**Hand-over after the visit to the community workshops group**

They run small woodworking rooms and want a benchtop router table: a closed cabinet that stands on a low bench, carries their router upside down and has a miter gauge for pushing boards past the cutter. Members rout board ends and follow patterns with bearing cutters, so no long fence is asked for. Now they hold routers in vices, and the chips go everywhere.

- 200 tables a year. Works cost under 450 dollars, without the router.
- Working face at least 680 x 500 mm. The whole table within 850 x 620 mm, its face at most 425 mm above the bench. At most 32 kg with router, for two people to carry.
- Their router: 120 V, 11 A, 4 kg, about 400 W of heat. Flange 146 mm, three M5 threads on a 117.5 mm circle, 224 mm over the knobs. Base and depth ring reach 116 mm from the mounting face. The motor leaves the base at the end away from the cutter; with its usual cutter it is 231 mm long and 98 mm thick. Cutters go up to 35 mm.
- Cutters are changed without taking the router's base out of the table. Collet nut and shaft both have 28.5 mm hexagons and take 25 N·m.
- With an 8 kg router and 100 N of hand pressure, the face beside the cutter dips 0.2 mm at most.
- The gauge runs in the standard 3/4 x 3/8 inch slot, which their jigs also use. Travel 250 mm or more, 50 degrees each way, and back to square and both 45s within 0.25 degree without measuring. It holds against 100 N acting 60 mm off centre.
- Extractor hose 100 mm, 100 litres a second. Air inside at most 10 K above the room.
- 15 A sockets. After a stop or power cut it stays off until restarted, and staff can lock it off.
- The cabinet stays shut under vibration and opens with 40 N or less.
- Rooms are unheated and damp in winter.

## Design

**1. What the brief loads**

- Plate: 8 kg and a hand, 78 + 100 = 178 N.
- Gauge: 100 N at 60 mm, so 6 N·m about its pivot.
- Collet wrenches: 25 N·m.
- Tipping: 100 N on the end of the top acts 149 mm outside the feet, 15 N·m. The weight holds with 275 N x 232 mm = 64 N·m.

**2. Changing a cutter sets the height**

One way is to work from above. With the motor fully up, the collet nut stands 4.5 mm out of the table, but the shaft's hexagon is still 14 mm under the plate, so no wrench can reach it from above. Lifting plate and router out breaks the brief's rule.

So the motor drops out of its base and leaves through the front. From the face down that takes 9.5 mm of plate, 116 mm of base and ring, 231 mm of motor and cutter, 18 mm of floor and 3 mm of feet: 377.5 mm. The face is set at 385 mm, which leaves 7.5 mm. The case is 353 mm high.

**3. A narrow case under a wide top**

A case as wide as the top would need more plywood and leave the switch sticking out. At 534 x 446 mm, the case leaves 114 mm of overhang at each end. The switch unit hangs under the right one and ends 16 mm inside the top's end. At the front, 57 mm of overhang covers the door pulls, which project 26 mm.

Sides, bottom, back and doors are 18 mm plywood, which takes screws in its edges. Maple lippings, 3 mm thick, cover the front edges of sides and bottom.

On its rubber feet alone, the table may slide on a dusty bench from about 275 x 0.3 = 83 N, less than the gauge's 100 N. Two 9 mm holes in the floor, clear of the motor's way out, therefore take M8 bolts into the bench, which has to be drilled too. Unbolted, the table needs clamping for heavy cuts.

Screwed to the case's side, the switch unit would face right, not towards the user. It faces the front on a bracket of 2 mm steel. Lugs at its sides would make it 124 mm wide, 10 mm more than the overhang, so it is 90 mm wide and screwed on from behind. Outlet and cord gland are underneath; at its side, the router's plug would stick out 18 mm past the top's end. The unit's front lies 26 mm behind the case's. Flush with it, the stop paddle would catch the right door at 182 degrees; now the door swings on to 193 and meets the case.

**4. A top that keeps its size in a damp room**

Solid maple moves about 0.3 % across the grain for each 1 % of moisture. Over a winter's 4 %, a 184 mm recess would change by about 2 mm and jam or loosen the plate. The top is therefore 25 mm MDF with 2 mm phenolic laminate on both faces, so that both sides take up moisture alike. Maple edging, 20 mm wide, closes the rim and gives wood for the 19 mm corners.

The top is 762 x 560 mm, because the bought miter track is 762 mm long and needs no cutting. The track lies 0.1 mm below the face, so boards don't catch on it.

**5. A router plate on eight screws**

The plate is 296 x 184 x 9.5 mm phenolic laminate. Carried at its corners only, it would span 270 mm with 138 mm of width beside the cutter hole: 178 x 270³ / (48 x 9000 x 9860) = 0.8 mm of dip. With four M6 screws along each long side it spans 162 mm on 250 mm of width: 178 x 162³ / (48 x 9000 x 17 860) = 0.1 mm.

The screws rise through T-nuts in a ledge and carry the plate 1 mm above it. A tenth of a turn is 0.1 mm of height. Lock nuts keep the setting, and two thumb screws from below pull the plate onto the tips. The ledge is 14 mm wide along its sides, too narrow for the 20 mm T-nut seats, so pads widen it at the four middle screws. The router's flange passes them with 4.7 mm to spare.

The 46 mm hole leaves 5.5 mm around a 35 mm cutter.

**6. A gauge that stays straight and returns to its angles**

The steel bar is 18.9 mm wide in the 19.05 mm slot and 462 mm long, so its play lets it skew only 0.15 / 462, or 0.02 degree. A disc under its nose runs in the T of the track and keeps the nose down.

The head swings 60 degrees each way on an 8 mm shoulder screw. A handle clamps it 46 mm from the pivot. Holding 6 N·m takes 130 N of friction there; at a friction of 0.2 on one face that is 650 N of clamping, or about 1 N·m on the M8 handle. A flip stop in the bar meets one of three adjustable screws, at square and at both 45s.

The cost aim decides how the head is made. A casting die at, say, 15 000 dollars would put 75 dollars on each head in the first year, so the head is milled from aluminium angle.

**7. Chips, heat and doors**

The 100 mm port sits at the cabinet's floor, where chips fall. Twelve slots in the back give 15 300 mm² of inlet, about twice the port's 7100 mm². At 100 litres a second, 400 W warms the air by 400 / (1.2 x 1005 x 0.1) = 3.3 K.

Two inset doors hang on piano hinges with 2 mm gaps at their free edges. A steel striker on each meets a magnet in a rail, which both stops the door flush and holds it.

**8. Making 200 a year**

- Plywood panels: routed from sheet, edge holes drilled in a jig, varnished.
- Lippings, cleats, rail: sawn from maple strip.
- Top: laminates bonded on oversize; then outline, recess and groove are routed in one set-up, so that they agree.
- Router plate: routed and drilled; brass inserts pressed in from below.
- Gauge bar: milled, ground to its fit, blackened. Head: milled, tumbled, anodised.
- Handle (acetal) and guide disc: turned. Pointer: bent spring wire.
- Flip stop, strikers, wrenches: laser cut; the wrenches are hardened and zinc plated.
- Switch bracket: laser cut, bent, zinc plated.
- Pulls: bent brass rod, tapped and nickel plated.
- Bought: track, hinges, magnets, dust port, feet, screws, the customer's type of router with collets, cutters, and a wired switch unit with no-volt release, stop paddle, lock-off and 15 A outlet.

**9. Order of assembly**

1. Join bottom, back and sides; add lippings, cleats and rail; drive the case screws; fit magnets, feet and dust port.
2. Build and rout the top; fit track and T-nuts.
3. Screw the top to the cleats from below; fit leveling screws. Screw the switch unit to its bracket from behind, then the bracket to the case.
4. Screw the plate to the router, lower both in, level, lock and draw down.
5. Plug in the router and clamp its cord.
6. Hang the doors.
7. Build the gauge and slide it in.
8. In the workshop, drill the bench under the floor's two holes and bolt the table down; the bolts' length depends on the bench.

**10. Check against the brief**

- Working face: met, 762 x 560 mm for 680 x 500.
- Room: met, 762 x 560 mm of 850 x 620 without cords; face at 385 mm of 425.
- Mass: met, about 28 kg of 32 (plywood 10, top 9, router 4, the rest 5).
- Cutter change with the base in place: met, with 7.5 mm to spare, so the router's 8 mm cord and any heap of chips must be kept from under the motor. A longer cutter means tilting the motor once its nose is free.
- Cutters to 35 mm: met, 5.5 mm clear all round in the 46 mm hole.
- Wrenches at 25 N·m: not shown. The jaw sees about 500 MPa, and C45 quenched and tempered yields from about 490; a higher hardness, say 35 HRC, must be specified.
- Dip under load: 0.1 mm calculated for the plate alone, and the top adds its own sag; to be tested.
- Gauge slot, travel and swing: met; standard slot, 300 mm for 250 with the whole bar in the track, 60 degrees for 50 each way.
- Return within 0.25 degree, and holding 6 N·m: to be tested.
- Air: met by calculation, 3.3 K with the extractor on. Without it, 10 K would take 33 litres a second, which the slots' own draught isn't shown to give; the switch must be linked to the extractor.
- Power: met by the bought unit, 15 A for the router's 11 A. Its no-volt release keeps it off after a stop or power cut, and a padlock locks it.
- Doors: estimated at 28 to 34 N at the pull; to be tested against the 40 N, and for staying shut while the router runs.
- Damp: to be tested over a winter.
- Cost: not costed. The milled head, the uncut track and the bought switch, hinges and port serve it.

A trade-off I accept: the pointer's axis is 5.5 mm above the scale and must be read from straight above.

What I don't accept, and what must change:

- Open: the stop paddle lies 83 mm behind the top's front edge, so the hand reaches under the top to hit it. The right door, swung fully open, covers the controls, so the router must not run with the doors open. A deeper bracket must bring the paddle forward, and a stay must stop the door short of it.
- Missed: a starting pin in the plate, to steady boards on their way into the cutter when they follow a pattern.
- Missed: a guard over the cutter. A clear guard, set to the board's height, must cover it; its mounting has to be worked out so that gauge and patterns still pass.

I haven't drawn the guard, pin, deeper bracket or stay in the model that follows, and I won't release the table until they are in. They also add to the cost still to be summed.

design.py (build123d, millimetres) builds the pieces and their assembly, and ends with product, the parts list, where each made piece names the folder of its shop programs. Its other words: bodies: what moves as one, the first standing still; joins: how the copies of a body hold; joints: a tree, each at 0 in the pose drawn; after: joints that move first; holds_by: the pair that keeps a setting, or hand, or load; loose: taken away before the rest moves; stops: copies that meet at the end of a range; couples: gears, screws, belts and cables; cables: drawn only; order: each copy with the way it comes from, and how far; show: about six seconds of the product at work; comes_out: pulls right out; beside: lies by the product; carries: the load of its use; yearly: how many are made in a year; spec: the ratings, loads, sizes and flows of such a product. Part 1 of 2:

FILE: design.py
"""Benchtop router table: plywood cabinet, laminated top, router plate, miter gauge and switch box."""
from math import atan, degrees, radians, sin, sqrt, tan

from build123d import *


LEFT, RIGHT = SIDES = (-1, 1)
ABOVE = (Align.CENTER, Align.CENTER, Align.MIN)
BELOW = (Align.CENTER, Align.CENTER, Align.MAX)

# Case; heights on it count from its lower edge
CASE_W, CASE_D, CASE_H = 534, 446, 353
PLY, LIP = 18, 3
SCREW_INSET = 50
CLEAR, PILOT, PILOT_DEPTH, EDGE_PILOT_DEPTH = 4.5, 3, 15, 28  # screw holes
FOOT_D, FOOT_H, FOOT_INSET = 25, 3, 35
BATTEN, CLEAT_SINK = 25, 8  # cleats and stop rail
VENT_L, VENT_W, VENT_PITCH, VENT_ROWS, VENT_X, VENT_BANDS = 130, 10, 25, 3, 145, (55, 255)
PORT_D, PORT_BORE, PORT_L, PORT_FLANGE, PORT_T, PORT_Z = 100, 95, 48, 120, 3, 60  # takes a 4 inch extractor hose
PORT_SCREWS = [(x, z) for x in (-48, 48) for z in (-48, 48)]
SPARE_AT, SPARE_SEAT, SPARE_SUNK = (210, -165), 20, 9  # where the second collet is kept
BENCH_HOLE, BENCH_BOLTS = 9, [(-170, -150), (170, -150)]  # for M8 bolts into the bench
CORD_HOLE_D, CORD_HOLE_X, CORD_HOLE_Z = 40, 180, 180  # passes the router's plug
ROUTER_CORD_D, CLIP_DROP, CLIP_SCREW, CLIP_W, CLIP_T = 8, 70, 11, 10, 1.2  # the clamp that relieves its cord
INNER_W, PANEL_D, FRONT = CASE_W - 2 * PLY, CASE_D - LIP, -CASE_D / 2

# Doors; places on them count from the side's inner face, at half height
DOOR_GAP = 2
KNUCKLE_D, KNUCKLE_L, KNUCKLES = 4.5, 12.7, 26
LEAF_T, HINGE_PIN, HINGE_PILOT = 1, 2.4, 1.8
HINGE_SCREWS, HINGE_ROW = range(-150, 151, 60), 10.5  # a stock piano hinge, both leaves punched alike
PULL_D, PULL_SPAN, PULL_REACH, PULL_BEND, PULL_U = 8, 112, 22, 10, 192
PULL_THREAD, PULL_TAP = 4, 9
MAGNET_D, MAGNET_T, MAGNET_SEAT, MAGNET_PROUD, CATCH_X = 15, 3, 15.4, 0.5, 32
STRIKER_L, STRIKER_W, STRIKER_T, STRIKER_SCREWS, STRIKER_CLEAR, STRIKER_SINK = 36, 16, 2, (-12, 12), 2.8, 5
DOOR_W, DOOR_H = (INNER_W - DOOR_GAP) / 2 - KNUCKLE_D, CASE_H - PLY - 2 * DOOR_GAP
DOOR_Z, BATTEN_Z, HINGE_L = (CASE_H + PLY) / 2, CASE_H - BATTEN / 2, KNUCKLES * KNUCKLE_L
CATCH_U, CATCH_V = INNER_W / 2 - CATCH_X, BATTEN_Z - DOOR_Z
DOOR_SWING = 180 + 2 * degrees(atan(KNUCKLE_D / (2 * PLY + KNUCKLE_D)))  # until it meets the lipping

# Screws of the case
RAIL_Y = FRONT + PLY + STRIKER_T + MAGNET_PROUD + BATTEN / 2
CLEAT_L = CASE_D / 2 - PLY - RAIL_Y - BATTEN / 2
CLEAT_Y = RAIL_Y + (BATTEN + CLEAT_L) / 2
CLEAT_SIDE_SCREWS, CLEAT_TOP_SCREWS = (-120, 0, 120), (-150, -50, 50, 150)
BOTTOM_SCREWS, BACK_SCREWS = (FRONT + SCREW_INSET, 0, -FRONT - SCREW_INSET), (SCREW_INSET, CASE_H - SCREW_INSET)
CASE_SCREWS = [*[(y, PLY / 2) for y in BOTTOM_SCREWS], *[((CASE_D - PLY) / 2, z) for z in BACK_SCREWS], (RAIL_Y, BATTEN_Z)]
TOP_SCREWS = [(side * (INNER_W - BATTEN) / 2, CLEAT_Y + y) for side in SIDES for y in CLEAT_TOP_SCREWS]

# Top; outline, recess and groove are routed in one set-up, after edging and laminates are bonded on oversize
TOP_W, TOP_D, TOP_R, TOP_BEVEL = 762, 560, 19, 1
LAMINATE, CORE_T, EDGING = 2, 25, 20  # layers
CORE_W, CORE_D = TOP_W - 2 * EDGING, TOP_D - 2 * EDGING
UNDER_Z = FOOT_H + CASE_H
CORE_Z = UNDER_Z + LAMINATE
TABLE_Z = CORE_Z + CORE_T + LAMINATE
HEAD_SUNK = 0.3  # of the screws that work or gauge slide over

# Router plate
PLATE_W, PLATE_D, PLATE_R, BIT_HOLE = 296, 184, 6, 46
FINGER_D, FINGER_AT = 20, (-100, -60)
PLATE_T, PLATE_PLAY, RECESS_H, LEDGE, OPENING_R, PAD_R, PAD_FILLET = 9.5, 0.15, 10.5, 14, 50, 15, 8
LEDGE_Z = CORE_T + LAMINATE - RECESS_H
LEVELER_PITCH, LEVELER_Y = 90, 81
LEVELERS = [tuple(place.position)[:2] for place in GridLocations(LEVELER_PITCH, 2 * LEVELER_Y, 4, 2)]
HOLD_X, HOLD_THREAD, HOLD_L, HOLD_CLEAR = 117, 4, 25, 5  # thumb screws draw the plate onto its levelers from below
HOLD_DOWNS = [(side * HOLD_X, -side * LEVELER_Y) for side in SIDES]
INSERT_D, INSERT_L, INSERT_HOLE, INSERT_DEPTH, WAVE_T = 6.1, 6, 6, 7, 0.5  # their inserts and wave washers
TEE_NUT_D, TEE_NUT_L, TEE_NUT_FLANGE, TEE_NUT_SEAT, TEE_NUT_SUNK = 7.6, 12, 1.5, 20, 2
LEVELER_L, LEVELER_HOLE, LEVELER_WASHER = 30, 7.5, 18
ROUTER_PCD, ROUTER_CLEAR, ROUTER_SINK = 117.5, 5.5, 11.2 + 2 * HEAD_SUNK  # three-hole router base, 4 5/8 inch circle
ROUTER_SCREWS = [tuple(place.position)[:2] for place in PolarLocations(ROUTER_PCD / 2, 3, 90)]

# Miter track, with the standard 3/4 x 3/8 inch T-slot
TRACK_Y, TRACK_W, TRACK_H = -194, 31.8, 12.7
SLOT_W, SLOT_H, TEE_W, TEE_H = 19.05, 9.5, 24, 3.8
TRACK_SUNK = 0.1
GROOVE_W, GROOVE_H = TRACK_W + 0.6, TRACK_H + TRACK_SUNK
TRACK_FLOOR, GROOVE_FLOOR = TRACK_H - SLOT_H, CORE_T + LAMINATE - GROOVE_H
GROOVE_FRONT, GROOVE_REAR = TRACK_Y - GROOVE_W / 2, TRACK_Y + GROOVE_W / 2
TRACK_SCREWS, TRACK_CLEAR, TRACK_SINK, TRACK_PILOT, TRACK_PILOT_DEPTH = range(-330, 331, 165), 4, 7 + 2 * HEAD_SUNK, 2.5, 11

# Miter gauge; places on it count from the pivot, at the table's face
GAUGE_X = 146
BAR_W, BAR_T, BAR_TIP, BAR_TAIL = SLOT_W - 0.15, SLOT_H - 0.3, -356, 106
GUIDE_X, GUIDE_THREAD, HANG_X, HANG_D = -336, 4, -262, 6
GUIDE_D, GUIDE_T, GUIDE_SEAT, GUIDE_CLEAR, GUIDE_SINK = 23, 3, 34, 4.5, 9  # disc that runs in the T-slot
BAR_LEAD, GUIDE_LEAD, SOLE_LEAD = (2, 5), 0.8, 1  # chamfers that lead the gauge into the track and onto the top
FACE_X, FENCE_T, FENCE_W, FENCE_TOP_W, FENCE_H, FENCE_END_H, FENCE_R = -20, 11, 164, 104, 46, 16, 12
HEAD_R, HEAD_T, ROOT_R = 73, 12, 7
SWING, ARC_R, ARC_W = 60, 46, 8.5  # curved slot
PIVOT_D, PIVOT_SHOULDER, PIVOT_THREAD, PIVOT_THREAD_L = 8, HEAD_T + 0.2, 6, 9  # DIN 923 shoulder screw
PIVOT_HOLE = PIVOT_D + 0.05  # the shoulder is bought at size, so the play and the room for anodising are in the hole
PIVOT_HEAD_D, PIVOT_HEAD_H, DRIVER_SLOT = 13, 3.1, 1.6
TICK_R, TICK_LONG, TICK_SHORT, TICK_DEPTH, TICK_GROUP = 72, 8, 4, 0.25, 5  # a tick a degree
HANDLE_D, HANDLE_NECK, HANDLE_H = 39, 18, 66
STUD_D, STUD_L, STUD_SUNK, HANDLE_TAP, WASHER_T = 8, 40, 9, 21, 1.6
POINTER_X, POINTER_D, POINTER_H, POINTER_L, POINTER_BEND, POINTER_TIP = 90, 3, 17.5, 21, 4.5, 1
POINTER_HOLE, POINTER_SUNK, SET_SCREW, SET_SCREW_L = 3.1, 9, 3, 6
FLIP_X, FLIP_Y, FLIP_L, FLIP_W, FLIP_T, FLIP_EAR = 95, -4.2, 18, 8, 3, 4
FLIP_PIN, FLIP_PIN_L, FLIP_EYE, FLIP_END = 3, 18, 3.2, 4.5
FLIP_GAP = 0.7  # for the wave washer, which holds the flip stop against the wall that the stop screws push it to
FLIP_IN, FLIP_OUT = 40, 75  # the flip stop's slope when thrown in, and when thrown back past upright
FLIP_RANGE = (FLIP_OUT - 90, 90 - FLIP_IN)
STOP_ANGLES, STOP_R, STOP_Z, STOP_THREAD, STOP_SCREW_L = (-45, 0, 45), 79, 7, 4, 16
LUG_Y, LUG_W, LUG_R, LUG_FILLET = -13, 8, 84, 3.5
STOPS = [Rot(Z=angle) * Location((STOP_R, 0, STOP_Z), (90, 0, 0)) for angle in STOP_ANGLES]

# Bought router; depths count from the plate's underside
BASE_D, FLANGE_T, SLEEVE_D, BASE_H, RING_H, RING_LEAD = 146, 12, 104, 90, 26, 25
MOTOR_D, MOTOR_NOSE, MOTOR_L, CAP_D, CAP_L = 89, 54, 95, 98, 65
CLAMP_AT, KEY_Z, KNOB_Z, KNOB_SPAN, BIT_RISE = (-12, -60, -76), -80, -55, 180, 28
MOTOR_TRAVEL = (-RING_H, BIT_RISE)  # wound right down, the motor leaves the ring's thread and is drawn out for a change of bit
SPINDLE_D, SPINDLE_NOSE, COLLET_AF, COLLET_TOP, COLLET_L, COLLET_DEPTH, COLLET_NUT_L = 22, 22, 28.5, 16, 22, 24, 14
COLLET_CONE, COLLET_HEAD = ((15, -COLLET_L), (18.5, -4)), ((17, -4), (17, -2), (18.5, -2), (17.5, 0))
SHANK_D, LARGE_SHANK_D = 6.35, 12.7  # collets for 1/4 and 1/2 inch shanks
BIT_D, BIT_SHANK, BIT_FLUTE = 12.7, 32, 25
MOTOR_CORD = (0, 70, -190)

# Bought switch unit; places on it count from the middle of its back, which is BOX_U from the case's side
BOX_U, BOX_Y, BOX_Z, BOX_W, BOX_H, BOX_D, BOX_R, COVER_T = 53, -119, 200, 90, 110, 48, 3, 7
BOX_SCREWS = [(-30, 0), (30, 0)]
BRACKET_W, BRACKET_H, BRACKET_D, BRACKET_T, BRACKET_ROW, BRACKET_SCREWS = 93, 100, 50, 2, 18, (-35, 35)
SWITCH_AT, RESET_AT, OUTLET_U, GLAND_U, CORD_D = (13, 10), (-28, 30), -22, 24, 9
BEZEL_T, GUARD_GAP, GUARD_H, START_V, STOP_V, LOCK_D, LOCK_H = 4, 24, 22, 24, -18, 5, 11
PADDLE_W, PADDLE_L, PADDLE_PIN = 60, 80, (0, 4, 15)
BLADES, EARTH_PIN, PLUG_L = [(-6.35, 4), (6.35, 4)], (0, -7.9), 30  # NEMA 5-15
UNDER_WALL = Plane.XZ.offset(BOX_H / 2).location * Pos(0, BOX_D / 2)

# Wrenches and work
WRENCH_L, WRENCH_W, WRENCH_T, WRENCH_HEAD = 160, 22, 4, 54
BOARD_L, BOARD_W, BOARD_T = 414, 90, 21
REBATE_W, REBATE_H = 6.5, 8  # the cut that the bit will leave, drawn beforehand


# ---------------------------------------------------------------- case

def make_side(side):
    """Lies with its inner face up."""
    with BuildPart() as part:
        with Locations((LIP / 2, CASE_H / 2)):
            Box(PANEL_D, CASE_H, PLY, align=ABOVE)
        with Locations(*CASE_SCREWS):
            Hole(CLEAR / 2)
        with Locations(*[(CLEAT_Y + y, BATTEN_Z, PLY) for y in CLEAT_SIDE_SCREWS]):
            Hole(PILOT / 2, PILOT_DEPTH)
        with Locations(*[(FRONT + HINGE_ROW, DOOR_Z + v, PLY) for v in HINGE_SCREWS]):
            Hole(HINGE_PILOT / 2, PILOT_DEPTH)
        if side == RIGHT:
            with Locations(*[(BOX_Y + BRACKET_ROW, BOX_Z - FOOT_H + v) for v in BRACKET_SCREWS]):
                Hole(PILOT / 2, PILOT_DEPTH)
            mirror(about=Plane.YZ, mode=Mode.REPLACE)
    return part.part


def make_bottom():
    with BuildPart() as part:
        with Locations((0, LIP / 2)):
            Box(INNER_W, PANEL_D, PLY, align=ABOVE)
        with Locations(*[Location((side * INNER_W / 2, y, PLY / 2), (0, 90, 0)) for side in SIDES for y in BOTTOM_SCREWS]):
            Hole(PILOT / 2, EDGE_PILOT_DEPTH)
        with Locations((*SPARE_AT, PLY)):
            Hole(SPARE_SEAT / 2, SPARE_SUNK)
        with Locations(*BENCH_BOLTS):
            Hole(BENCH_HOLE / 2)
    return part.part


def make_back():
    """Stands on the bottom. Chips and warm air are drawn off at the floor; the slots, twice the port's area, let fresh air in."""
    with BuildPart() as part:
        with BuildSketch():
            Rectangle(INNER_W, CASE_H - PLY, align=(Align.CENTER, Align.MIN))
            with Locations(*[(0, z) for z in VENT_BANDS]), GridLocations(2 * VENT_X, VENT_PITCH, 2, VENT_ROWS):
                SlotOverall(VENT_L, VENT_W, mode=Mode.SUBTRACT)
            with Locations((0, PORT_Z)):
                Circle(PORT_BORE / 2, mode=Mode.SUBTRACT)
            with Locations((CORD_HOLE_X, CORD_HOLE_Z)):
                Circle(CORD_HOLE_D / 2, mode=Mode.SUBTRACT)
        extrude(amount=PLY)
        with Locations((CORD_HOLE_X + CLIP_SCREW, CORD_HOLE_Z - CLIP_DROP, PLY), *[(x, PORT_Z + z) for x, z in PORT_SCREWS]):
            Hole(PILOT / 2, PILOT_DEPTH)
        with Locations(*[Location((side * INNER_W / 2, z - PLY, PLY / 2), (0, 90, 0)) for side in SIDES for z in BACK_SCREWS]):
            Hole(PILOT / 2, EDGE_PILOT_DEPTH)
    return part.part


def make_lipping(length):
    with BuildPart() as part:
        Box(length, LIP, PLY)
    return part.part


def make_cleat():
    with BuildPart() as part:
        Box(CLEAT_L, BATTEN, BATTEN)
        with Locations(*[(x, 0, -BATTEN / 2) for x in CLEAT_TOP_SCREWS]), Locations(Rot(X=180)):
            CounterSinkHole(CLEAR / 2, CLEAT_SINK / 2, counter_sink_angle=90)
        with Locations(*[(x, -BATTEN / 2) for x in CLEAT_SIDE_SCREWS]), Locations(Rot(X=90)):
            CounterSinkHole(CLEAR / 2, CLEAT_SINK / 2, counter_sink_angle=90)
    return part.part


def make_stop_rail():
    with BuildPart() as part:
        Box(INNER_W, BATTEN, BATTEN)
        with Locations(*[Location((side * INNER_W / 2, 0, 0), (0, 90, 0)) for side in SIDES]):
            Hole(PILOT / 2, EDGE_PILOT_DEPTH)
        with Locations(*[Location((side * CATCH_X, -BATTEN / 2, 0), (90, 0, 0)) for side in SIDES]):
            Hole(MAGNET_SEAT / 2, MAGNET_T - MAGNET_PROUD)
    return part.part


def make_door(side):
    """Lies with its inner face up."""
    with BuildPart() as part:
        with Locations((KNUCKLE_D + DOOR_W / 2, 0)):
            Box(DOOR_W, DOOR_H, PLY, align=ABOVE)
        with Locations((PULL_U, 0)), GridLocations(0, PULL_SPAN, 1, 2):
            Hole(CLEAR / 2)
        with Locations(*[(CATCH_U + u, side * CATCH_V, PLY) for u in STRIKER_SCREWS]):
            Hole(HINGE_PILOT / 2, PILOT_DEPTH)
        with Locations(*[Location((KNUCKLE_D, v, HINGE_ROW), (0, 90, 0)) for v in HINGE_SCREWS]):
            Hole(HINGE_PILOT / 2, PILOT_DEPTH)
    return part.part


def make_pull():
    with BuildPart() as part:
        with BuildLine(Plane.YZ):
            end = PULL_SPAN / 2
            FilletPolyline((-end, 0), (-end, -PULL_REACH), (end, -PULL_REACH), (end, 0), radius=PULL_BEND)
        with BuildSketch(), Locations((0, -end)):
            Circle(PULL_D / 2)
        sweep()
        with GridLocations(0, PULL_SPAN, 1, 2):
            Hole(PULL_THREAD / 2, PULL_TAP)
    return part.part


def make_striker():
    with BuildPart() as part:
        with BuildSketch():
            RectangleRounded(STRIKER_L, STRIKER_W, 3)
        extrude(amount=STRIKER_T)
        with Locations(*[(u, 0, STRIKER_T) for u in STRIKER_SCREWS]):
            CounterSinkHole(STRIKER_CLEAR / 2, STRIKER_SINK / 2, counter_sink_angle=90)
    return part.part


def make_switch_bracket():
    """Bent from sheet; its flange lies on the case's side, behind the plate that carries the switch unit."""
    with BuildPart() as part:
        with BuildSketch() as sketch:
            Polygon((0, 0), (BRACKET_W, 0), (BRACKET_W, BRACKET_T), (BRACKET_T, BRACKET_T), (BRACKET_T, BRACKET_D), (0, BRACKET_D), align=None)
            for radius in (2 * BRACKET_T, BRACKET_T):  # outside of the bend, then its inside
                fillet(sketch.vertices().sort_by_distance((0, 0))[0], radius)
        extrude(amount=BRACKET_H / 2, both=True)
        with Locations(*[Location((BOX_U + u, 0, v), (90, 0, 0)) for u, v in BOX_SCREWS]):
            Hole(CLEAR / 2)
        with Locations(*[Location((0, BRACKET_ROW, v), (0, 90, 0)) for v in BRACKET_SCREWS]):
            Hole(CLEAR / 2)
    return part.part


# ---------------------------------------------------------------- top

def recess():
    """The plate's outline with its play."""
    with BuildSketch() as sketch:
        RectangleRounded(PLATE_W, PLATE_D, PLATE_R)
        offset(amount=PLATE_PLAY)
    return sketch.sketch


def opening():
    """The router's way through the top; its wide corners and four pads leave room for the levelers."""
    with BuildSketch() as sketch:
        RectangleRounded(PLATE_W - 2 * LEDGE, PLATE_D - 2 * LEDGE, OPENING_R)
        with GridLocations(LEVELER_PITCH, 2 * LEVELER_Y, 2, 2):
            Circle(PAD_R, mode=Mode.SUBTRACT)
        fillet(sketch.vertices(Select.LAST), PAD_FILLET)
    return sketch.sketch


def make_top_core():
    with BuildPart() as part:
        with BuildSketch():
            Rectangle(CORE_W, CORE_D)
            add(opening(), mode=Mode.SUBTRACT)
        extrude(amount=CORE_T)
        with BuildSketch(Plane.XY.offset(LEDGE_Z)):
            add(recess())
        extrude(amount=RECESS_H, mode=Mode.SUBTRACT)
        with Locations((0, TRACK_Y, GROOVE_FLOOR)):
            Box(CORE_W, GROOVE_W, GROOVE_H, align=ABOVE, mode=Mode.SUBTRACT)
            with Locations(*[(x, 0) for x in TRACK_SCREWS]):
                Hole(TRACK_PILOT / 2, TRACK_PILOT_DEPTH)
        with Locations(*[(x, y, LEDGE_Z) for x, y in LEVELERS]):
            CounterBoreHole(LEVELER_HOLE / 2, TEE_NUT_SEAT / 2, TEE_NUT_SUNK)
        with Locations(*HOLD_DOWNS):
            Hole(HOLD_CLEAR / 2)
        with Locations(*TOP_SCREWS):
            Hole(PILOT / 2, PILOT_DEPTH)
    return part.part


def laminate(window):
    """Lies with its outer face up."""
    with BuildPart() as part:
        with BuildSketch():
            RectangleRounded(TOP_W, TOP_D, TOP_R)
        extrude(amount=LAMINATE)
        chamfer(part.edges().group_by(Axis.Z)[-1], TOP_BEVEL)
        extrude(window, LAMINATE, mode=Mode.SUBTRACT)
    return part.part


def make_upper_laminate(front, rear):
    """The track parts it into a main field and a front strip."""
    with BuildPart() as part:
        add(laminate(recess()))
        with Locations((0, (front + rear) / 2)):
            Box(TOP_W, rear - front, LAMINATE, align=ABOVE, mode=Mode.INTERSECT)
    return part.part


def make_lower_laminate():
    with BuildPart() as part:
        with Locations(Location((0, 0, LAMINATE), (0, 180, 0))):
            add(laminate(opening()))
        for places, d in ((LEVELERS, LEVELER_HOLE), (HOLD_DOWNS, HOLD_CLEAR), (TOP_SCREWS, CLEAR)):
            with Locations(*places):
                Hole(d / 2)
    return part.part


def make_long_edging():
    with BuildPart() as part:
        Box(CORE_W, EDGING, CORE_T, align=ABOVE)
    return part.part


def make_end_edging(side):
    with BuildPart() as part:
        Box(EDGING, TOP_D, CORE_T, align=ABOVE)
        fillet([edge for edge in part.edges().filter_by(Axis.Z) if edge.center().X * side > 0], TOP_R)
        with Locations((0, TRACK_Y, GROOVE_FLOOR)):
            Box(EDGING, GROOVE_W, GROOVE_H, align=ABOVE, mode=Mode.SUBTRACT)
    return part.part

def make_plate():
    with BuildPart() as part:
        with BuildSketch():
            RectangleRounded(PLATE_W, PLATE_D, PLATE_R)
            Circle(BIT_HOLE / 2, mode=Mode.SUBTRACT)
            with Locations(FINGER_AT):
                Circle(FINGER_D / 2, mode=Mode.SUBTRACT)
        extrude(amount=PLATE_T)
        with Locations(*[(x, y, PLATE_T) for x, y in ROUTER_SCREWS]):
            CounterSinkHole(ROUTER_CLEAR / 2, ROUTER_SINK / 2, counter_sink_angle=90)
        with Locations(*HOLD_DOWNS):
            Hole(INSERT_HOLE / 2, INSERT_DEPTH)
    return part.part


# ---------------------------------------------------------------- miter gauge

def flip_ends():
    """The drilled ends of the flip stop's slot, on whose rims it comes to rest."""
    def reach(slope):
        return BAR_T / 2 / tan(radians(slope)) + FLIP_W / 2 / sin(radians(slope)) - sqrt(FLIP_END ** 2 - FLIP_T ** 2) / 2
    return FLIP_X - reach(FLIP_IN), FLIP_X + reach(FLIP_OUT)


def flip_slot():
    fore, aft = flip_ends()
    with BuildSketch() as sketch, Locations(((fore + aft) / 2, FLIP_Y - FLIP_GAP / 2)):
        SlotCenterToCenter(aft - fore, FLIP_T + FLIP_GAP)
    return sketch.sketch


def bar_outline():
    across, along = BAR_LEAD
    with BuildSketch() as sketch:
        half = [(BAR_TAIL, BAR_W / 2), (BAR_TIP + along, BAR_W / 2), (BAR_TIP, BAR_W / 2 - across)]
        Polygon(*half, *[(x, -y) for x, y in reversed(half)], align=None)
    return sketch.sketch


def make_gauge_bar():
    with BuildPart() as part:
        extrude(bar_outline(), -BAR_T)
        with Locations((BAR_TIP + GUIDE_SEAT / 2, 0, -BAR_T)):
            Box(GUIDE_SEAT, BAR_W, GUIDE_T, align=ABOVE, mode=Mode.SUBTRACT)
        for x, d in ((GUIDE_X, GUIDE_THREAD), (HANG_X, HANG_D), (0, PIVOT_THREAD), (ARC_R, STUD_D), (POINTER_X, POINTER_HOLE)):
            with Locations((x, 0)):
                Hole(d / 2)
        with Locations(*[(x, FLIP_Y) for x in flip_ends()]):
            Hole(FLIP_END / 2)
        extrude(flip_slot(), -BAR_T, mode=Mode.SUBTRACT)
        with Locations(Location((FLIP_X, 0, -BAR_T / 2), (90, 0, 0))):
            Hole(FLIP_PIN / 2)
        with Locations(Location((POINTER_X, BAR_W / 2, -BAR_T / 2), (90, 0, 0))):
            Hole(SET_SCREW / 2, BAR_W / 2)
    return part.part

def fence_outline():
    with BuildSketch() as sketch:
        half = [(FENCE_W / 2, 0), (FENCE_W / 2, FENCE_END_H), (FENCE_TOP_W / 2, FENCE_H)]
        Polygon(*half, *[(-y, z) for y, z in reversed(half)], align=None)
        fillet([corner for corner in sketch.vertices() if corner.Y > 0], FENCE_R)
    return sketch.sketch


def head_outline():
    """Fence, half-round protractor and the three stop lugs, seen from above."""
    with BuildSketch() as sketch:
        Circle(HEAD_R)
        split(bisect_by=Plane.YZ)
        with Locations((FACE_X, 0)):
            Rectangle(-FACE_X, 2 * HEAD_R, align=(Align.MIN, Align.CENTER))
            Rectangle(FENCE_T, FENCE_W, align=(Align.MIN, Align.CENTER))
        fillet(sketch.vertices().group_by(Axis.X)[1].sort_by(Axis.Y)[1:3], ROOT_R)
        with Locations(*[Rot(Z=angle) * Pos(0, LUG_Y) for angle in STOP_ANGLES]):
            Rectangle(LUG_R, LUG_W, align=(Align.MIN, Align.CENTER))
        fillet([corner for corner in sketch.vertices() if corner.X > 1 and abs(Vector(corner).length - HEAD_R) < 0.01], LUG_FILLET)
    return sketch.sketch


def make_tick(length):
    with BuildPart() as part:
        with Locations((TICK_R - length / 2, 0, HEAD_T)):
            Box(length, TICK_DEPTH * sqrt(2), TICK_DEPTH * sqrt(2), rotation=(45, 0, 0))
    return part.part


def make_gauge_head():
    with BuildPart() as part:
        extrude(head_outline(), HEAD_T)
        with BuildSketch(Plane.YZ.offset(FACE_X)):
            add(fence_outline())
        extrude(amount=FENCE_T)
        chamfer(part.edges().group_by(Axis.Z)[0], SOLE_LEAD)
        with BuildSketch():
            with BuildLine(mode=Mode.PRIVATE):
                arc = CenterArc((0, 0), ARC_R, -SWING, 2 * SWING)
            SlotArc(arc, ARC_W)
        extrude(amount=HEAD_T, mode=Mode.SUBTRACT)
        Hole(PIVOT_HOLE / 2)
        with Locations(*STOPS), Locations((0, 0, -LUG_Y)):
            Hole(STOP_THREAD / 2, LUG_W)
        for tick, step in ((make_tick(TICK_SHORT), 1), (make_tick(TICK_LONG), TICK_GROUP)):
            with Locations(*[Rot(Z=angle) for angle in range(-SWING, SWING + 1, step)]):
                add(tick, mode=Mode.SUBTRACT)
    return part.part


def handle_outline():
    """Half of the pear: a cone that runs into a ball."""
    r, neck = HANDLE_D / 2, HANDLE_NECK / 2
    length = sqrt(neck ** 2 + (HANDLE_H - r) ** 2 - r ** 2)
    with BuildSketch() as sketch:
        with BuildLine():
            flank = PolarLine((neck, 0), length, degrees(atan(length / r) + atan(neck / (HANDLE_H - r))))
            TangentArc(flank @ 1, (0, HANDLE_H), tangent=flank % 1)
            Polyline((0, HANDLE_H), (0, 0), flank @ 0)
        make_face()
    return sketch.sketch


def make_gauge_handle():
    with BuildPart() as part:
        with BuildSketch(Plane.XZ):
            add(handle_outline())
        revolve()
        Hole(STUD_D / 2, HANDLE_TAP)
    return part.part


def make_pointer():
    """Hard wire, which springs back from a knock."""
    with BuildPart() as part:
        with BuildLine(Plane.XZ):
            FilletPolyline((0, -POINTER_SUNK), (0, POINTER_H), (-POINTER_L, POINTER_H), radius=POINTER_BEND)
        with BuildSketch(Plane.XY.offset(-POINTER_SUNK)):
            Circle(POINTER_D / 2)
        sweep()
        chamfer(part.faces().filter_by(GeomType.PLANE).edges(), POINTER_TIP)
    return part.part


def make_flip_stop():
    """Its ear stands above the head when it is thrown in."""
    with BuildPart() as part:
        with BuildSketch() as sketch:
            with Locations((FLIP_L / 2, 0)):
                SlotCenterToCenter(FLIP_L, FLIP_W)
            with Locations((FLIP_L, -FLIP_EAR / 2)):
                SlotCenterToCenter(FLIP_EAR, FLIP_W, rotation=90)
            fillet(sketch.vertices().sort_by_distance((FLIP_L - FLIP_W / 2, -FLIP_W / 2))[0], FLIP_EAR)
        extrude(amount=FLIP_T)
        Hole(FLIP_EYE / 2)
    return part.part


def make_guide_disc():
    with BuildPart() as part:
        Cylinder(GUIDE_D / 2, GUIDE_T, align=ABOVE)
        chamfer(part.edges().filter_by(GeomType.CIRCLE), GUIDE_LEAD)
        with Locations((0, 0, GUIDE_T)):
            CounterSinkHole(GUIDE_CLEAR / 2, GUIDE_SINK / 2, counter_sink_angle=90)
    return part.part


# ---------------------------------------------------------------- wrench, work

def make_wrench():
    """Open jaw for the 1 1/8 inch collet nut."""
    with BuildPart() as part:
        with BuildSketch() as sketch:
            Circle(WRENCH_HEAD / 2)
            with Locations((-WRENCH_L / 2, 0)):
                SlotCenterToCenter(WRENCH_L, WRENCH_W)
            fillet(sketch.vertices().filter_by_position(Axis.X, -WRENCH_HEAD, 0), 25)
            with Locations((-COLLET_AF / 2, 0)):
                RectangleRounded(WRENCH_HEAD, COLLET_AF + 0.4, 10, align=(Align.MIN, Align.CENTER), mode=Mode.SUBTRACT)
            fillet(sketch.vertices().group_by(Axis.X)[-1], 2)
        extrude(amount=WRENCH_T)
    return part.part


def make_board():
    with BuildPart() as part:
        Box(BOARD_W, BOARD_L, BOARD_T, align=(Align.MAX, Align.MAX, Align.MIN))
        Box(BOARD_W, REBATE_W, REBATE_H, align=(Align.MAX, Align.MAX, Align.MIN), mode=Mode.SUBTRACT)
    return part.part


# ---------------------------------------------------------------- bought parts

def make_round(*rim, bore=0):
    """A round part from its diameters and heights, from one end to the other."""
    with BuildPart() as part:
        with BuildSketch(Plane.XZ):
            Polygon((bore / 2, rim[0][1]), *[(d / 2, z) for d, z in rim], (bore / 2, rim[-1][1]), align=None)
        revolve()
    return part.part


def make_rod(d, start, end, bore=0):
    return make_round((d, start), (d, end), bore=bore)


def make_wood_screw(d, length):
    return make_round((0.3, -length), (d, 1.2 * d - length), (d, -d / 2), (2 * d, 0))


def make_flat_screw(d, length):
    return make_round((d, -length), (d, -0.62 * d), (2.24 * d, 0))


def make_pan_screw(d, length, head, pointed=False):
    with BuildPart() as part:
        add(make_round((d * (0.2 if pointed else 0.9), -length), (d, 0.8 * d - length), (d, 0), (head, 0)))
        Cylinder(head / 2, 0.8 * d, align=ABOVE)
        fillet(part.edges().sort_by(Axis.Z)[-1], 0.45 * d)
        with Locations((0, 0, 0.8 * d)):
            for turn in (0, 90):
                Box(d, d / 4, d, rotation=(0, 0, turn), mode=Mode.SUBTRACT)
    return part.part


def make_nut(d, flats, height):
    with BuildPart() as part:
        with BuildSketch():
            RegularPolygon(flats / 2, 6, major_radius=False)
        extrude(amount=height)
        if d:
            Hole(d / 2)
    return part.part


def make_tee_nut():  # its four prongs, which bite into the core, are not drawn
    return make_round((TEE_NUT_D, TEE_NUT_FLANGE - TEE_NUT_L), (TEE_NUT_D, 0), (19, 0), (19, TEE_NUT_FLANGE), bore=6)


def make_thumb_screw():  # its knurl is not drawn
    return make_round((HOLD_THREAD, -HOLD_L), (HOLD_THREAD, 0), (8, 0), (8, 6), (16, 6), (16, 9.5))


def make_track():
    with BuildPart() as part:
        Box(TOP_W, TRACK_W, TRACK_H, align=ABOVE)
        with Locations((0, 0, TRACK_FLOOR)):
            Box(TOP_W, SLOT_W, SLOT_H, align=ABOVE, mode=Mode.SUBTRACT)
            Box(TOP_W, TEE_W, TEE_H, align=ABOVE, mode=Mode.SUBTRACT)
            with Locations(*[(x, 0) for x in TRACK_SCREWS]):
                CounterSinkHole(TRACK_CLEAR / 2, TRACK_SINK / 2, counter_sink_angle=90)
    return part.part


def make_dust_port():
    with BuildPart() as part:
        with BuildSketch():
            RectangleRounded(PORT_FLANGE, PORT_FLANGE, 10)
        extrude(amount=PORT_T)
        Cylinder(PORT_D / 2, PORT_L, align=ABOVE)
        Hole(PORT_BORE / 2)
        with Locations(*PORT_SCREWS):
            Hole(CLEAR / 2)
    return part.part


def make_pivot_screw():
    """Its shoulder seats on the bar and leaves the head free to swing."""
    with BuildPart() as part:
        Cylinder(PIVOT_THREAD / 2, PIVOT_THREAD_L, align=BELOW)
        Cylinder(PIVOT_D / 2, PIVOT_SHOULDER, align=ABOVE)
        with Locations((0, 0, PIVOT_SHOULDER + PIVOT_HEAD_H)):
            Cylinder(PIVOT_HEAD_D / 2, PIVOT_HEAD_H, align=BELOW)
            Box(2 * PIVOT_HEAD_D, DRIVER_SLOT, DRIVER_SLOT, align=BELOW, mode=Mode.SUBTRACT)
    return part.part


def make_flip_pin():
    """Three ridges on one half bite into the bar; the flip stop turns on the other."""
    with BuildPart() as part:
        Cylinder(FLIP_PIN / 2, FLIP_PIN_L)
        with PolarLocations(FLIP_PIN / 2 - 0.3, 3, 60):
            Cone(0.4, 0.25, FLIP_PIN_L / 2, align=BELOW)
    return part.part


def make_leveling_screw():
    with BuildPart() as part:
        add(make_nut(0, 10, 4))
        Cylinder(3, LEVELER_L, align=BELOW)
    return part.part


def make_hinge_leaf(on_door):
    """A leaf has every other knuckle."""
    r = KNUCKLE_D / 2
    u = KNUCKLE_D - LEAF_T if on_door else 0
    with BuildPart() as part:
        with Locations((u + LEAF_T / 2, 0)):
            Box(LEAF_T, HINGE_L, PLY, align=ABOVE)
        with Locations(*[Location((u if on_door else LEAF_T, v, HINGE_ROW), (0, -90 if on_door else 90, 0)) for v in HINGE_SCREWS]):
            CounterSinkHole(1.6, 2.5, LEAF_T, 90)
        with BuildSketch(*[Plane.XZ.offset((k - (KNUCKLES - 1) / 2) * KNUCKLE_L) for k in range(on_door, KNUCKLES, 2)]):
            with Locations((u, 0)):
                Rectangle(LEAF_T, r, align=(Align.MIN, Align.MAX))
            with Locations((r, -r)):
                Circle(r)
        extrude(amount=KNUCKLE_L / 2 - 0.2, both=True)
        with Locations(Location((r, 0, -r), (90, 0, 0))):
            Hole(r - LEAF_T if on_door else HINGE_PIN / 2)
    return part.part


def ring_bead(play):
    """The depth ring hangs on this bead of the base, so that the unclamped motor can't drop."""
    return Pos(Z=-BASE_H) * make_round((100 + play, -6 - play), (100 + play, -3), (96 + play, -3), (96 + play, 0))


def make_router_base():
    """Flange, slit sleeve with wrench windows, two knobs, clamp lugs and the key that guides the motor."""
    x, y, z = CLAMP_AT
    with BuildPart() as part:
        Cylinder(BASE_D / 2, FLANGE_T, align=BELOW)
        Cylinder(SLEEVE_D / 2, BASE_H, align=BELOW)
        add(ring_bead(0))
        with Locations((0, 0, KNOB_Z)):
            Cylinder(10, KNOB_SPAN, rotation=(0, 90, 0))
            with GridLocations(KNOB_SPAN, 0, 2, 1):
                Sphere(22)
        with Locations((0, y + 2, z)):
            Box(-2 * x, 24, 20)
            Box(2, 40, 50, mode=Mode.SUBTRACT)
        with Locations(Location(CLAMP_AT, (0, -90, 0))):
            CounterBoreHole(4, 4.5, -x, -2 * x)
        with Locations((0, 0, -FLANGE_T)):
            Box(64, BASE_D, 44, align=BELOW, mode=Mode.SUBTRACT)
        Hole(MOTOR_D / 2 + 0.05)
        with Locations(*ROUTER_SCREWS):
            Hole(5 / 2, FLANGE_T)
        with Locations((0, MOTOR_D / 2, KEY_Z)):
            Box(6, 5, 6)
    return part.part


def make_router_ring():  # threaded inside; the flutes are its grip
    with BuildPart() as part:
        add(make_rod(SLEEVE_D + 6, -BASE_H - RING_H, -BASE_H, MOTOR_D))
        add(ring_bead(0.2), mode=Mode.SUBTRACT)
        with PolarLocations(SLEEVE_D / 2 + 6, 18):
            Hole(5)
    return part.part


def make_router_lever():
    with BuildPart() as part:
        add(make_round((8, -24), (8, 0), (15, 0), (15, 14)))
        with BuildSketch(Plane.XY.offset(6)), Locations((28, 0)):
            SlotCenterToCenter(56, 10)
        extrude(amount=8)
    return part.part


def make_router_motor():
    neck = -MOTOR_NOSE - MOTOR_L
    with BuildPart() as part:
        add(make_round((CAP_D, neck - CAP_L), (CAP_D, neck), (MOTOR_D, neck), (MOTOR_D, -MOTOR_NOSE)))
        fillet(part.edges().sort_by(Axis.Z)[0], 10)
        with Locations((0, 0, -MOTOR_NOSE), (0, 0, neck - CAP_L)), PolarLocations(28, 12):
            Box(18, 4, 6, mode=Mode.SUBTRACT)  # air vents
        with Locations((0, 0, -MOTOR_NOSE)):
            Hole(SPINDLE_D / 2 + 0.05, 40)
        with Locations((0, MOTOR_D / 2, KEY_Z - 3 - BIT_RISE)):
            Box(6.2, 6, MOTOR_L, align=ABOVE, mode=Mode.SUBTRACT)  # keyway, open at the nose
        with Locations(Location(MOTOR_CORD, (90, 0, 0))):
            Cylinder(7, 25, align=ABOVE)
    return part.part


def make_router_spindle():
    with BuildPart() as part:
        add(make_rod(SPINDLE_D, -MOTOR_NOSE - 40, -SPINDLE_NOSE))
        add(Pos(Z=2 - MOTOR_NOSE) * make_nut(0, COLLET_AF, 10))
        with Locations((0, 0, -COLLET_TOP)):
            add(make_round(*COLLET_CONE), mode=Mode.SUBTRACT)
            Hole(COLLET_CONE[0][0] / 2, COLLET_DEPTH + 8)
    return part.part


def make_router_collet(bore):
    """A taper, slit from each end in turn so that it closes over its whole length."""
    with BuildPart() as part:
        add(make_round(*COLLET_CONE, *COLLET_HEAD, bore=bore))
        for end, turn in ((0, 0), (-COLLET_L, 60)):
            with Locations((0, 0, end)), PolarLocations(SPINDLE_D / 4, 3, turn):
                Box(SPINDLE_D / 2, 0.8, 2 * (COLLET_L - 3), mode=Mode.SUBTRACT)
    return part.part


def make_collet_nut():
    """Its roof drives the collet into the taper; its lip, in the collet's groove, draws it out again."""
    with BuildPart() as part:
        add(Pos(Z=-COLLET_NUT_L) * make_nut(LARGE_SHANK_D + 1, COLLET_AF, COLLET_NUT_L + 2))
        add(make_round((SPINDLE_D, -COLLET_NUT_L), (SPINDLE_D, -3.5), (17.7, -3.5), (17.7, -2.2), (19, -2.2), (19, 0)), mode=Mode.SUBTRACT)
    return part.part


def make_bit(d, flute, *shank):
    """Two straight flutes on a shank, each ending in a sharp edge."""
    with BuildPart() as part:
        add(make_round(*shank))
        with BuildSketch(Plane.XY.offset(shank[-1][1])):
            Circle(d / 2)
            with PolarLocations(d / 5, 2):
                Rectangle(d, d, rotation=15, align=(Align.MIN, Align.MIN), mode=Mode.SUBTRACT)
        extrude(amount=flute)
    return part.part


def make_plug():
    with BuildPart() as part:
        Box(26, 24, PLUG_L, align=ABOVE)
        fillet(part.edges().filter_by(Axis.Z), 6)
        with Locations(*BLADES):
            Box(1.5, 6.3, 16, align=BELOW)
        with Locations(EARTH_PIN):
            Cylinder(2.4, 19, align=BELOW)
    return part.part


def make_switch_box():
    """Closed, and screwed on from behind; the router's outlet and the mains cord's gland are underneath."""
    with BuildPart() as part:
        with BuildSketch():
            RectangleRounded(BOX_W, BOX_H, BOX_R)
        extrude(amount=BOX_D)
        with Locations(*BOX_SCREWS):
            Hole(PILOT / 2, PILOT_DEPTH)
        with Locations(UNDER_WALL * Pos(OUTLET_U, 0, BEZEL_T)):
            Cylinder(17, BEZEL_T, align=BELOW)
            add(make_plug(), mode=Mode.SUBTRACT)
        with Locations(UNDER_WALL * Pos(GLAND_U, 0)):
            add(make_round((21, 0), (21, 19), (15, 25), bore=CORD_D))
    return part.part


def make_switch_cover():
    """Two cheeks guard the start button and carry the paddle; a padlock through them and the button locks it off."""
    with BuildPart() as part:
        with BuildSketch():
            RectangleRounded(BOX_W, BOX_H, BOX_R)
        extrude(amount=-COVER_T)
        with Locations(RESET_AT):
            Cylinder(4, BEZEL_T, align=ABOVE)  # the breaker's reset button
        with Locations(SWITCH_AT):
            Box(44, 76, BEZEL_T, align=ABOVE)
            with Locations((0, START_V - 6)), GridLocations(GUARD_GAP + 3, 0, 2, 1):
                Box(3, 40, GUARD_H, align=ABOVE)
            with Locations((0, START_V, BEZEL_T), (0, STOP_V, BEZEL_T)):
                Box(20.4, 16.4, 9, align=BELOW, mode=Mode.SUBTRACT)
            with Locations(PADDLE_PIN):
                Cylinder(1.5, GUARD_GAP, rotation=(0, 90, 0))
            with Locations(Location((0, START_V, LOCK_H), (0, 90, 0))):
                Hole(LOCK_D / 2)
    return part.part


def make_start_button():
    with BuildPart() as part:
        Box(20, 16, GUARD_H - 5, align=ABOVE)
        with Locations(Location((0, 0, LOCK_H), (0, 90, 0))):
            Hole(LOCK_D / 2)
    return part.part


def make_stop_paddle():  # drawn as one with the stop button under it
    _, v, height = PADDLE_PIN
    with BuildPart() as part:
        with BuildSketch(Plane.XY.offset(4)), Locations((0, -8)):
            RectangleRounded(PADDLE_W, PADDLE_L - 8, 8, align=(Align.CENTER, Align.MAX))
        extrude(amount=4)
        with Locations((0, -4, 1)):
            Box(GUARD_GAP - 0.4, 16, 10)
        with Locations((0, STOP_V - v, 4)):
            Box(18, 10, height + 1, align=BELOW)
        with Locations(Rot(Y=90)):
            Hole(1.6)
    return part.part


def make_cord_clamp():
    r = ROUTER_CORD_D / 2 + CLIP_T
    with BuildPart() as part:
        with BuildSketch(Plane.XZ):
            Rectangle(CLIP_SCREW + CLIP_W / 2, 2 * CLIP_T, align=(Align.MIN, Align.MIN))
            with Locations((0, r)):
                Circle(r)
                Circle(r - CLIP_T, mode=Mode.SUBTRACT)
        extrude(amount=CLIP_W / 2, both=True)
        with Locations((CLIP_SCREW, 0)):
            Hole(CLEAR / 2)
    return part.part

def make_grommet():
    """The small lip is squeezed through the back and springs out behind it."""
    return make_round((CORD_HOLE_D - 1, -3), (CORD_HOLE_D + 3, 0), (CORD_HOLE_D, 0), (CORD_HOLE_D, PLY), (48, PLY), (48, PLY + 2), bore=34)


# ---------------------------------------------------------------- places

SIDE = {side: Plane((side * CASE_W / 2, 0, FOOT_H), (0, -side, 0), (-side, 0, 0)).location for side in SIDES}
BACK = Location((0, CASE_D / 2, FOOT_H + PLY), (90, 0, 0))
PORT = BACK * Location((0, PORT_Z, 0), (0, 180, 0))
CORD_HOLE = BACK * Pos(CORD_HOLE_X, CORD_HOLE_Z)
CLIP = CORD_HOLE * Pos(0, -CLIP_DROP, PLY)
CLEAT = {side: Location((side * (INNER_W - BATTEN) / 2, CLEAT_Y, FOOT_H + BATTEN_Z), (0, 0, -side * 90)) for side in SIDES}
DOOR = {side: Plane((side * INNER_W / 2, FRONT, FOOT_H + DOOR_Z), (-side, 0, 0), (0, 1, 0)).location for side in SIDES}
HINGE_AXIS = {side: DOOR[side] * Location((KNUCKLE_D / 2, 0, -KNUCKLE_D / 2), (90, 0, 0)) for side in SIDES}
CATCH = {side: DOOR[side] * Pos(CATCH_U, side * CATCH_V, PLY) for side in SIDES}
TRACK = Pos(0, TRACK_Y, TABLE_Z - TRACK_SUNK - TRACK_H)
ROUTER = Pos(Z=TABLE_Z - PLATE_T)
HOLDS = [Location((x, y, UNDER_Z), (180, 0, 0)) for x, y in HOLD_DOWNS]
GAUGE = Pos(GAUGE_X, TRACK_Y, TABLE_Z)
GUIDE = GAUGE * Location((GUIDE_X, 0, GUIDE_T - BAR_T), (180, 0, 0))
FLIP = GAUGE * Location((FLIP_X, 0, -BAR_T / 2), (90, 0, 0))
BRACKET = Pos(CASE_W / 2, BOX_Y, BOX_Z)
BOX = BRACKET * Pos(BOX_U, 0) * Plane.XZ.location
COVER = BOX * Pos(Z=BOX_D + COVER_T)
START, PADDLE = COVER * Pos(SWITCH_AT) * Pos(0, START_V), COVER * Pos(SWITCH_AT) * Pos(PADDLE_PIN)
OUTLET, GLAND = BOX * UNDER_WALL * Pos(OUTLET_U, 0, BEZEL_T), BOX * UNDER_WALL * Pos(GLAND_U, 0)
MAINS_PLUG = Location((290, 200, 12), (90, 0, 0))

TRIM_BIT, MORTISING_BIT = Pos(88, -342, BIT_D / 2) * Rot(Z=118), Pos(86, -320, 9.5) * Rot(Z=8)
WRENCHES = [Pos(332, -232) * Rot(Z=34), Pos(343, -260, WRENCH_T) * Rot(Z=16)]

if __name__ == "__main__":
    case_screw, cleat_screw, hinge_screw = make_pan_screw(4.2, 45, 8, True), make_wood_screw(4, 40), make_wood_screw(2.5, 16)
    short_screw = make_pan_screw(4.2, 16, 8, True)
    assembly = Compound(children=[
        Pos(Z=FOOT_H) * make_bottom(),  # Bottom-1
        SIDE[LEFT] * make_side(LEFT),  # Left side-1
        SIDE[RIGHT] * make_side(RIGHT),  # Right side-1
        BACK * make_back(),  # Back-1
        Pos(0, FRONT + LIP / 2, FOOT_H + PLY / 2) * make_lipping(INNER_W),  # Bottom lipping-1
        *[Location((s * (CASE_W - PLY) / 2, FRONT + LIP / 2, FOOT_H + CASE_H / 2), (0, 90, 0)) * make_lipping(CASE_H) for s in SIDES],  # Side lipping
        *[CLEAT[s] * make_cleat() for s in SIDES],  # Cleat
        Pos(0, RAIL_Y, FOOT_H + BATTEN_Z) * make_stop_rail(),  # Stop rail-1
        *[Location((s * CASE_W / 2, y, FOOT_H + z), (0, s * 90, 0)) * case_screw for s in SIDES for y, z in CASE_SCREWS],  # Case screw
        *[CLEAT[s] * Location((x, -BATTEN / 2, 0), (90, 0, 0)) * cleat_screw for s in SIDES for x in CLEAT_SIDE_SCREWS],  # Cleat screw
        *[Location((x, y, UNDER_Z - BATTEN), (180, 0, 0)) * cleat_screw for x, y in TOP_SCREWS],  # Top screw
        *[CATCH[s] * Pos(Z=STRIKER_T) * make_rod(MAGNET_D, 0, MAGNET_T) for s in SIDES],  # Magnet
        *[place * Pos(Z=FOOT_H) * make_round((FOOT_D - 4, -FOOT_H), (FOOT_D, 0))
          for place in GridLocations(CASE_W - 2 * FOOT_INSET, CASE_D - 2 * FOOT_INSET, 2, 2)],  # Foot
        PORT * make_dust_port(),  # Dust port-1
        *[PORT * Pos(x, z, PORT_T) * short_screw for x, z in PORT_SCREWS],  # Port screw

        DOOR[LEFT] * make_door(LEFT),  # Left door-1
        DOOR[RIGHT] * make_door(RIGHT),  # Right door-1
        *[DOOR[s] * make_hinge_leaf(False) for s in SIDES],  # Hinge case leaf
        *[DOOR[s] * make_hinge_leaf(True) for s in SIDES],  # Hinge door leaf
        *[HINGE_AXIS[s] * make_rod(HINGE_PIN, -HINGE_L / 2, HINGE_L / 2) for s in SIDES],  # Hinge pin
        *[DOOR[s] * Location((LEAF_T, v, HINGE_ROW), (0, 90, 0)) * hinge_screw for s in SIDES for v in HINGE_SCREWS],  # Case leaf screw
        *[DOOR[s] * Location((KNUCKLE_D - LEAF_T, v, HINGE_ROW), (0, -90, 0)) * hinge_screw for s in SIDES for v in HINGE_SCREWS],  # Door leaf screw
        *[DOOR[s] * Pos(PULL_U, 0) * make_pull() for s in SIDES],  # Pull
        *[DOOR[s] * Pos(PULL_U, end * PULL_SPAN / 2, PLY) * make_pan_screw(4, 25, 8) for s in SIDES for end in SIDES],  # Pull screw
        *[CATCH[s] * make_striker() for s in SIDES],  # Striker
        *[CATCH[s] * Pos(u, 0, STRIKER_T) * hinge_screw for s in SIDES for u in STRIKER_SCREWS],  # Striker screw

        Pos(Z=UNDER_Z) * make_lower_laminate(),  # Lower laminate-1
        Pos(Z=CORE_Z) * make_top_core(),  # Top core-1
        Pos(Z=CORE_Z + CORE_T) * make_upper_laminate(GROOVE_REAR, TOP_D / 2),  # Upper laminate-1
        Pos(Z=CORE_Z + CORE_T) * make_upper_laminate(-TOP_D / 2, GROOVE_FRONT),  # Front laminate-1
        *[Pos(0, s * (TOP_D - EDGING) / 2, CORE_Z) * make_long_edging() for s in SIDES],  # Long edging
        Pos((EDGING - TOP_W) / 2, 0, CORE_Z) * make_end_edging(LEFT),  # Left edging-1
        Pos((TOP_W - EDGING) / 2, 0, CORE_Z) * make_end_edging(RIGHT),  # Right edging-1
        TRACK * make_track(),  # Miter track-1
        *[TRACK * Pos(x, 0, TRACK_FLOOR - HEAD_SUNK) * make_wood_screw(3.5, 13) for x in TRACK_SCREWS],  # Track screw
        *[Pos(x, y, CORE_Z + LEDGE_Z - TEE_NUT_SUNK) * make_tee_nut() for x, y in LEVELERS],  # Tee nut
        *[ROUTER * Location((x, y, -LEVELER_L), (180, 0, 0)) * make_leveling_screw() for x, y in LEVELERS],  # Leveling screw
        *[Location((x, y, UNDER_Z), (180, 0, 0)) * make_rod(LEVELER_WASHER, 0, WASHER_T, 6.4) for x, y in LEVELERS],  # Leveling washer
        *[Location((x, y, UNDER_Z - WASHER_T), (180, 0, 0)) * make_nut(6, 10, 5.2) for x, y in LEVELERS],  # Leveling nut

        ROUTER * make_plate(),  # Router plate-1
        *[ROUTER * Pos(x, y) * make_rod(INSERT_D, 0, INSERT_L, HOLD_THREAD) for x, y in HOLD_DOWNS],  # Plate insert
        *[place * make_rod(9, 0, WAVE_T, 4.3) for place in HOLDS],  # Thumb screw washer
        *[place * Pos(Z=WAVE_T) * make_thumb_screw() for place in HOLDS],  # Thumb screw
        *[ROUTER * Pos(x, y, PLATE_T - HEAD_SUNK) * make_flat_screw(5, 20) for x, y in ROUTER_SCREWS],  # Router screw
        ROUTER * make_router_base(),  # Router base-1
        ROUTER * make_router_ring(),  # Router ring-1
        ROUTER * Location(CLAMP_AT, (0, -90, 180)) * make_router_lever(),  # Router lever-1
        ROUTER * make_router_motor(),  # Router motor-1
        ROUTER * make_router_spindle(),  # Router spindle-1
        ROUTER * Pos(Z=-COLLET_TOP) * make_router_collet(SHANK_D),  # Router collet-1
        ROUTER * Pos(Z=-COLLET_TOP) * make_collet_nut(),  # Collet nut-1
        ROUTER * Pos(Z=-COLLET_TOP - COLLET_DEPTH) * make_bit(BIT_D, BIT_FLUTE, (SHANK_D, 0), (SHANK_D, BIT_SHANK)),  # Straight bit-1
        Pos(*SPARE_AT, FOOT_H + PLY - SPARE_SUNK + COLLET_L) * make_router_collet(LARGE_SHANK_D),  # Spare collet-1

        GAUGE * make_gauge_bar(),  # Gauge bar-1
        GAUGE * make_gauge_head(),  # Gauge head-1
        GAUGE * make_pivot_screw(),  # Pivot screw-1
        GAUGE * Pos(ARC_R, 0, STUD_L - STUD_SUNK) * make_rod(STUD_D, -STUD_L, 0),  # Handle stud-1
        GAUGE * Pos(ARC_R, 0, HEAD_T) * make_rod(16, 0, WASHER_T, 8.4),  # Handle washer-1
        GAUGE * Pos(ARC_R, 0, HEAD_T + WASHER_T) * make_gauge_handle(),  # Gauge handle-1
        GAUGE * Pos(POINTER_X, 0) * make_pointer(),  # Pointer-1
        GAUGE * Location((POINTER_X, POINTER_D / 2 + SET_SCREW_L, -BAR_T / 2), (-90, 0, 0)) * make_rod(SET_SCREW, -SET_SCREW_L, 0),  # Pointer screw-1
        FLIP * Location((0, 0, -FLIP_Y - FLIP_T / 2), (0, 0, 90)) * make_flip_stop(),  # Flip stop-1
        FLIP * Pos(Z=FLIP_T / 2 - FLIP_Y) * make_rod(7, 0, WAVE_T, 3.2),  # Flip washer-1
        FLIP * make_flip_pin(),  # Flip pin-1
        *[GAUGE * stop * Pos(Z=STOP_SCREW_L - FLIP_Y + FLIP_T / 2) * make_pan_screw(STOP_THREAD, STOP_SCREW_L, 8) for stop in STOPS],  # Stop screw
        *[GAUGE * stop * Pos(Z=LUG_W / 2 - LUG_Y) * make_nut(STOP_THREAD, 7, 3.2) for stop in STOPS],  # Stop nut
        GUIDE * make_guide_disc(),  # Guide disc-1
        GUIDE * Pos(Z=GUIDE_T) * make_flat_screw(4, 8),  # Guide screw-1

        BOX * make_switch_box(),  # Switch box-1
        COVER * make_switch_cover(),  # Switch cover-1
        START * make_start_button(),  # Start button-1
        PADDLE * make_stop_paddle(),  # Stop paddle-1
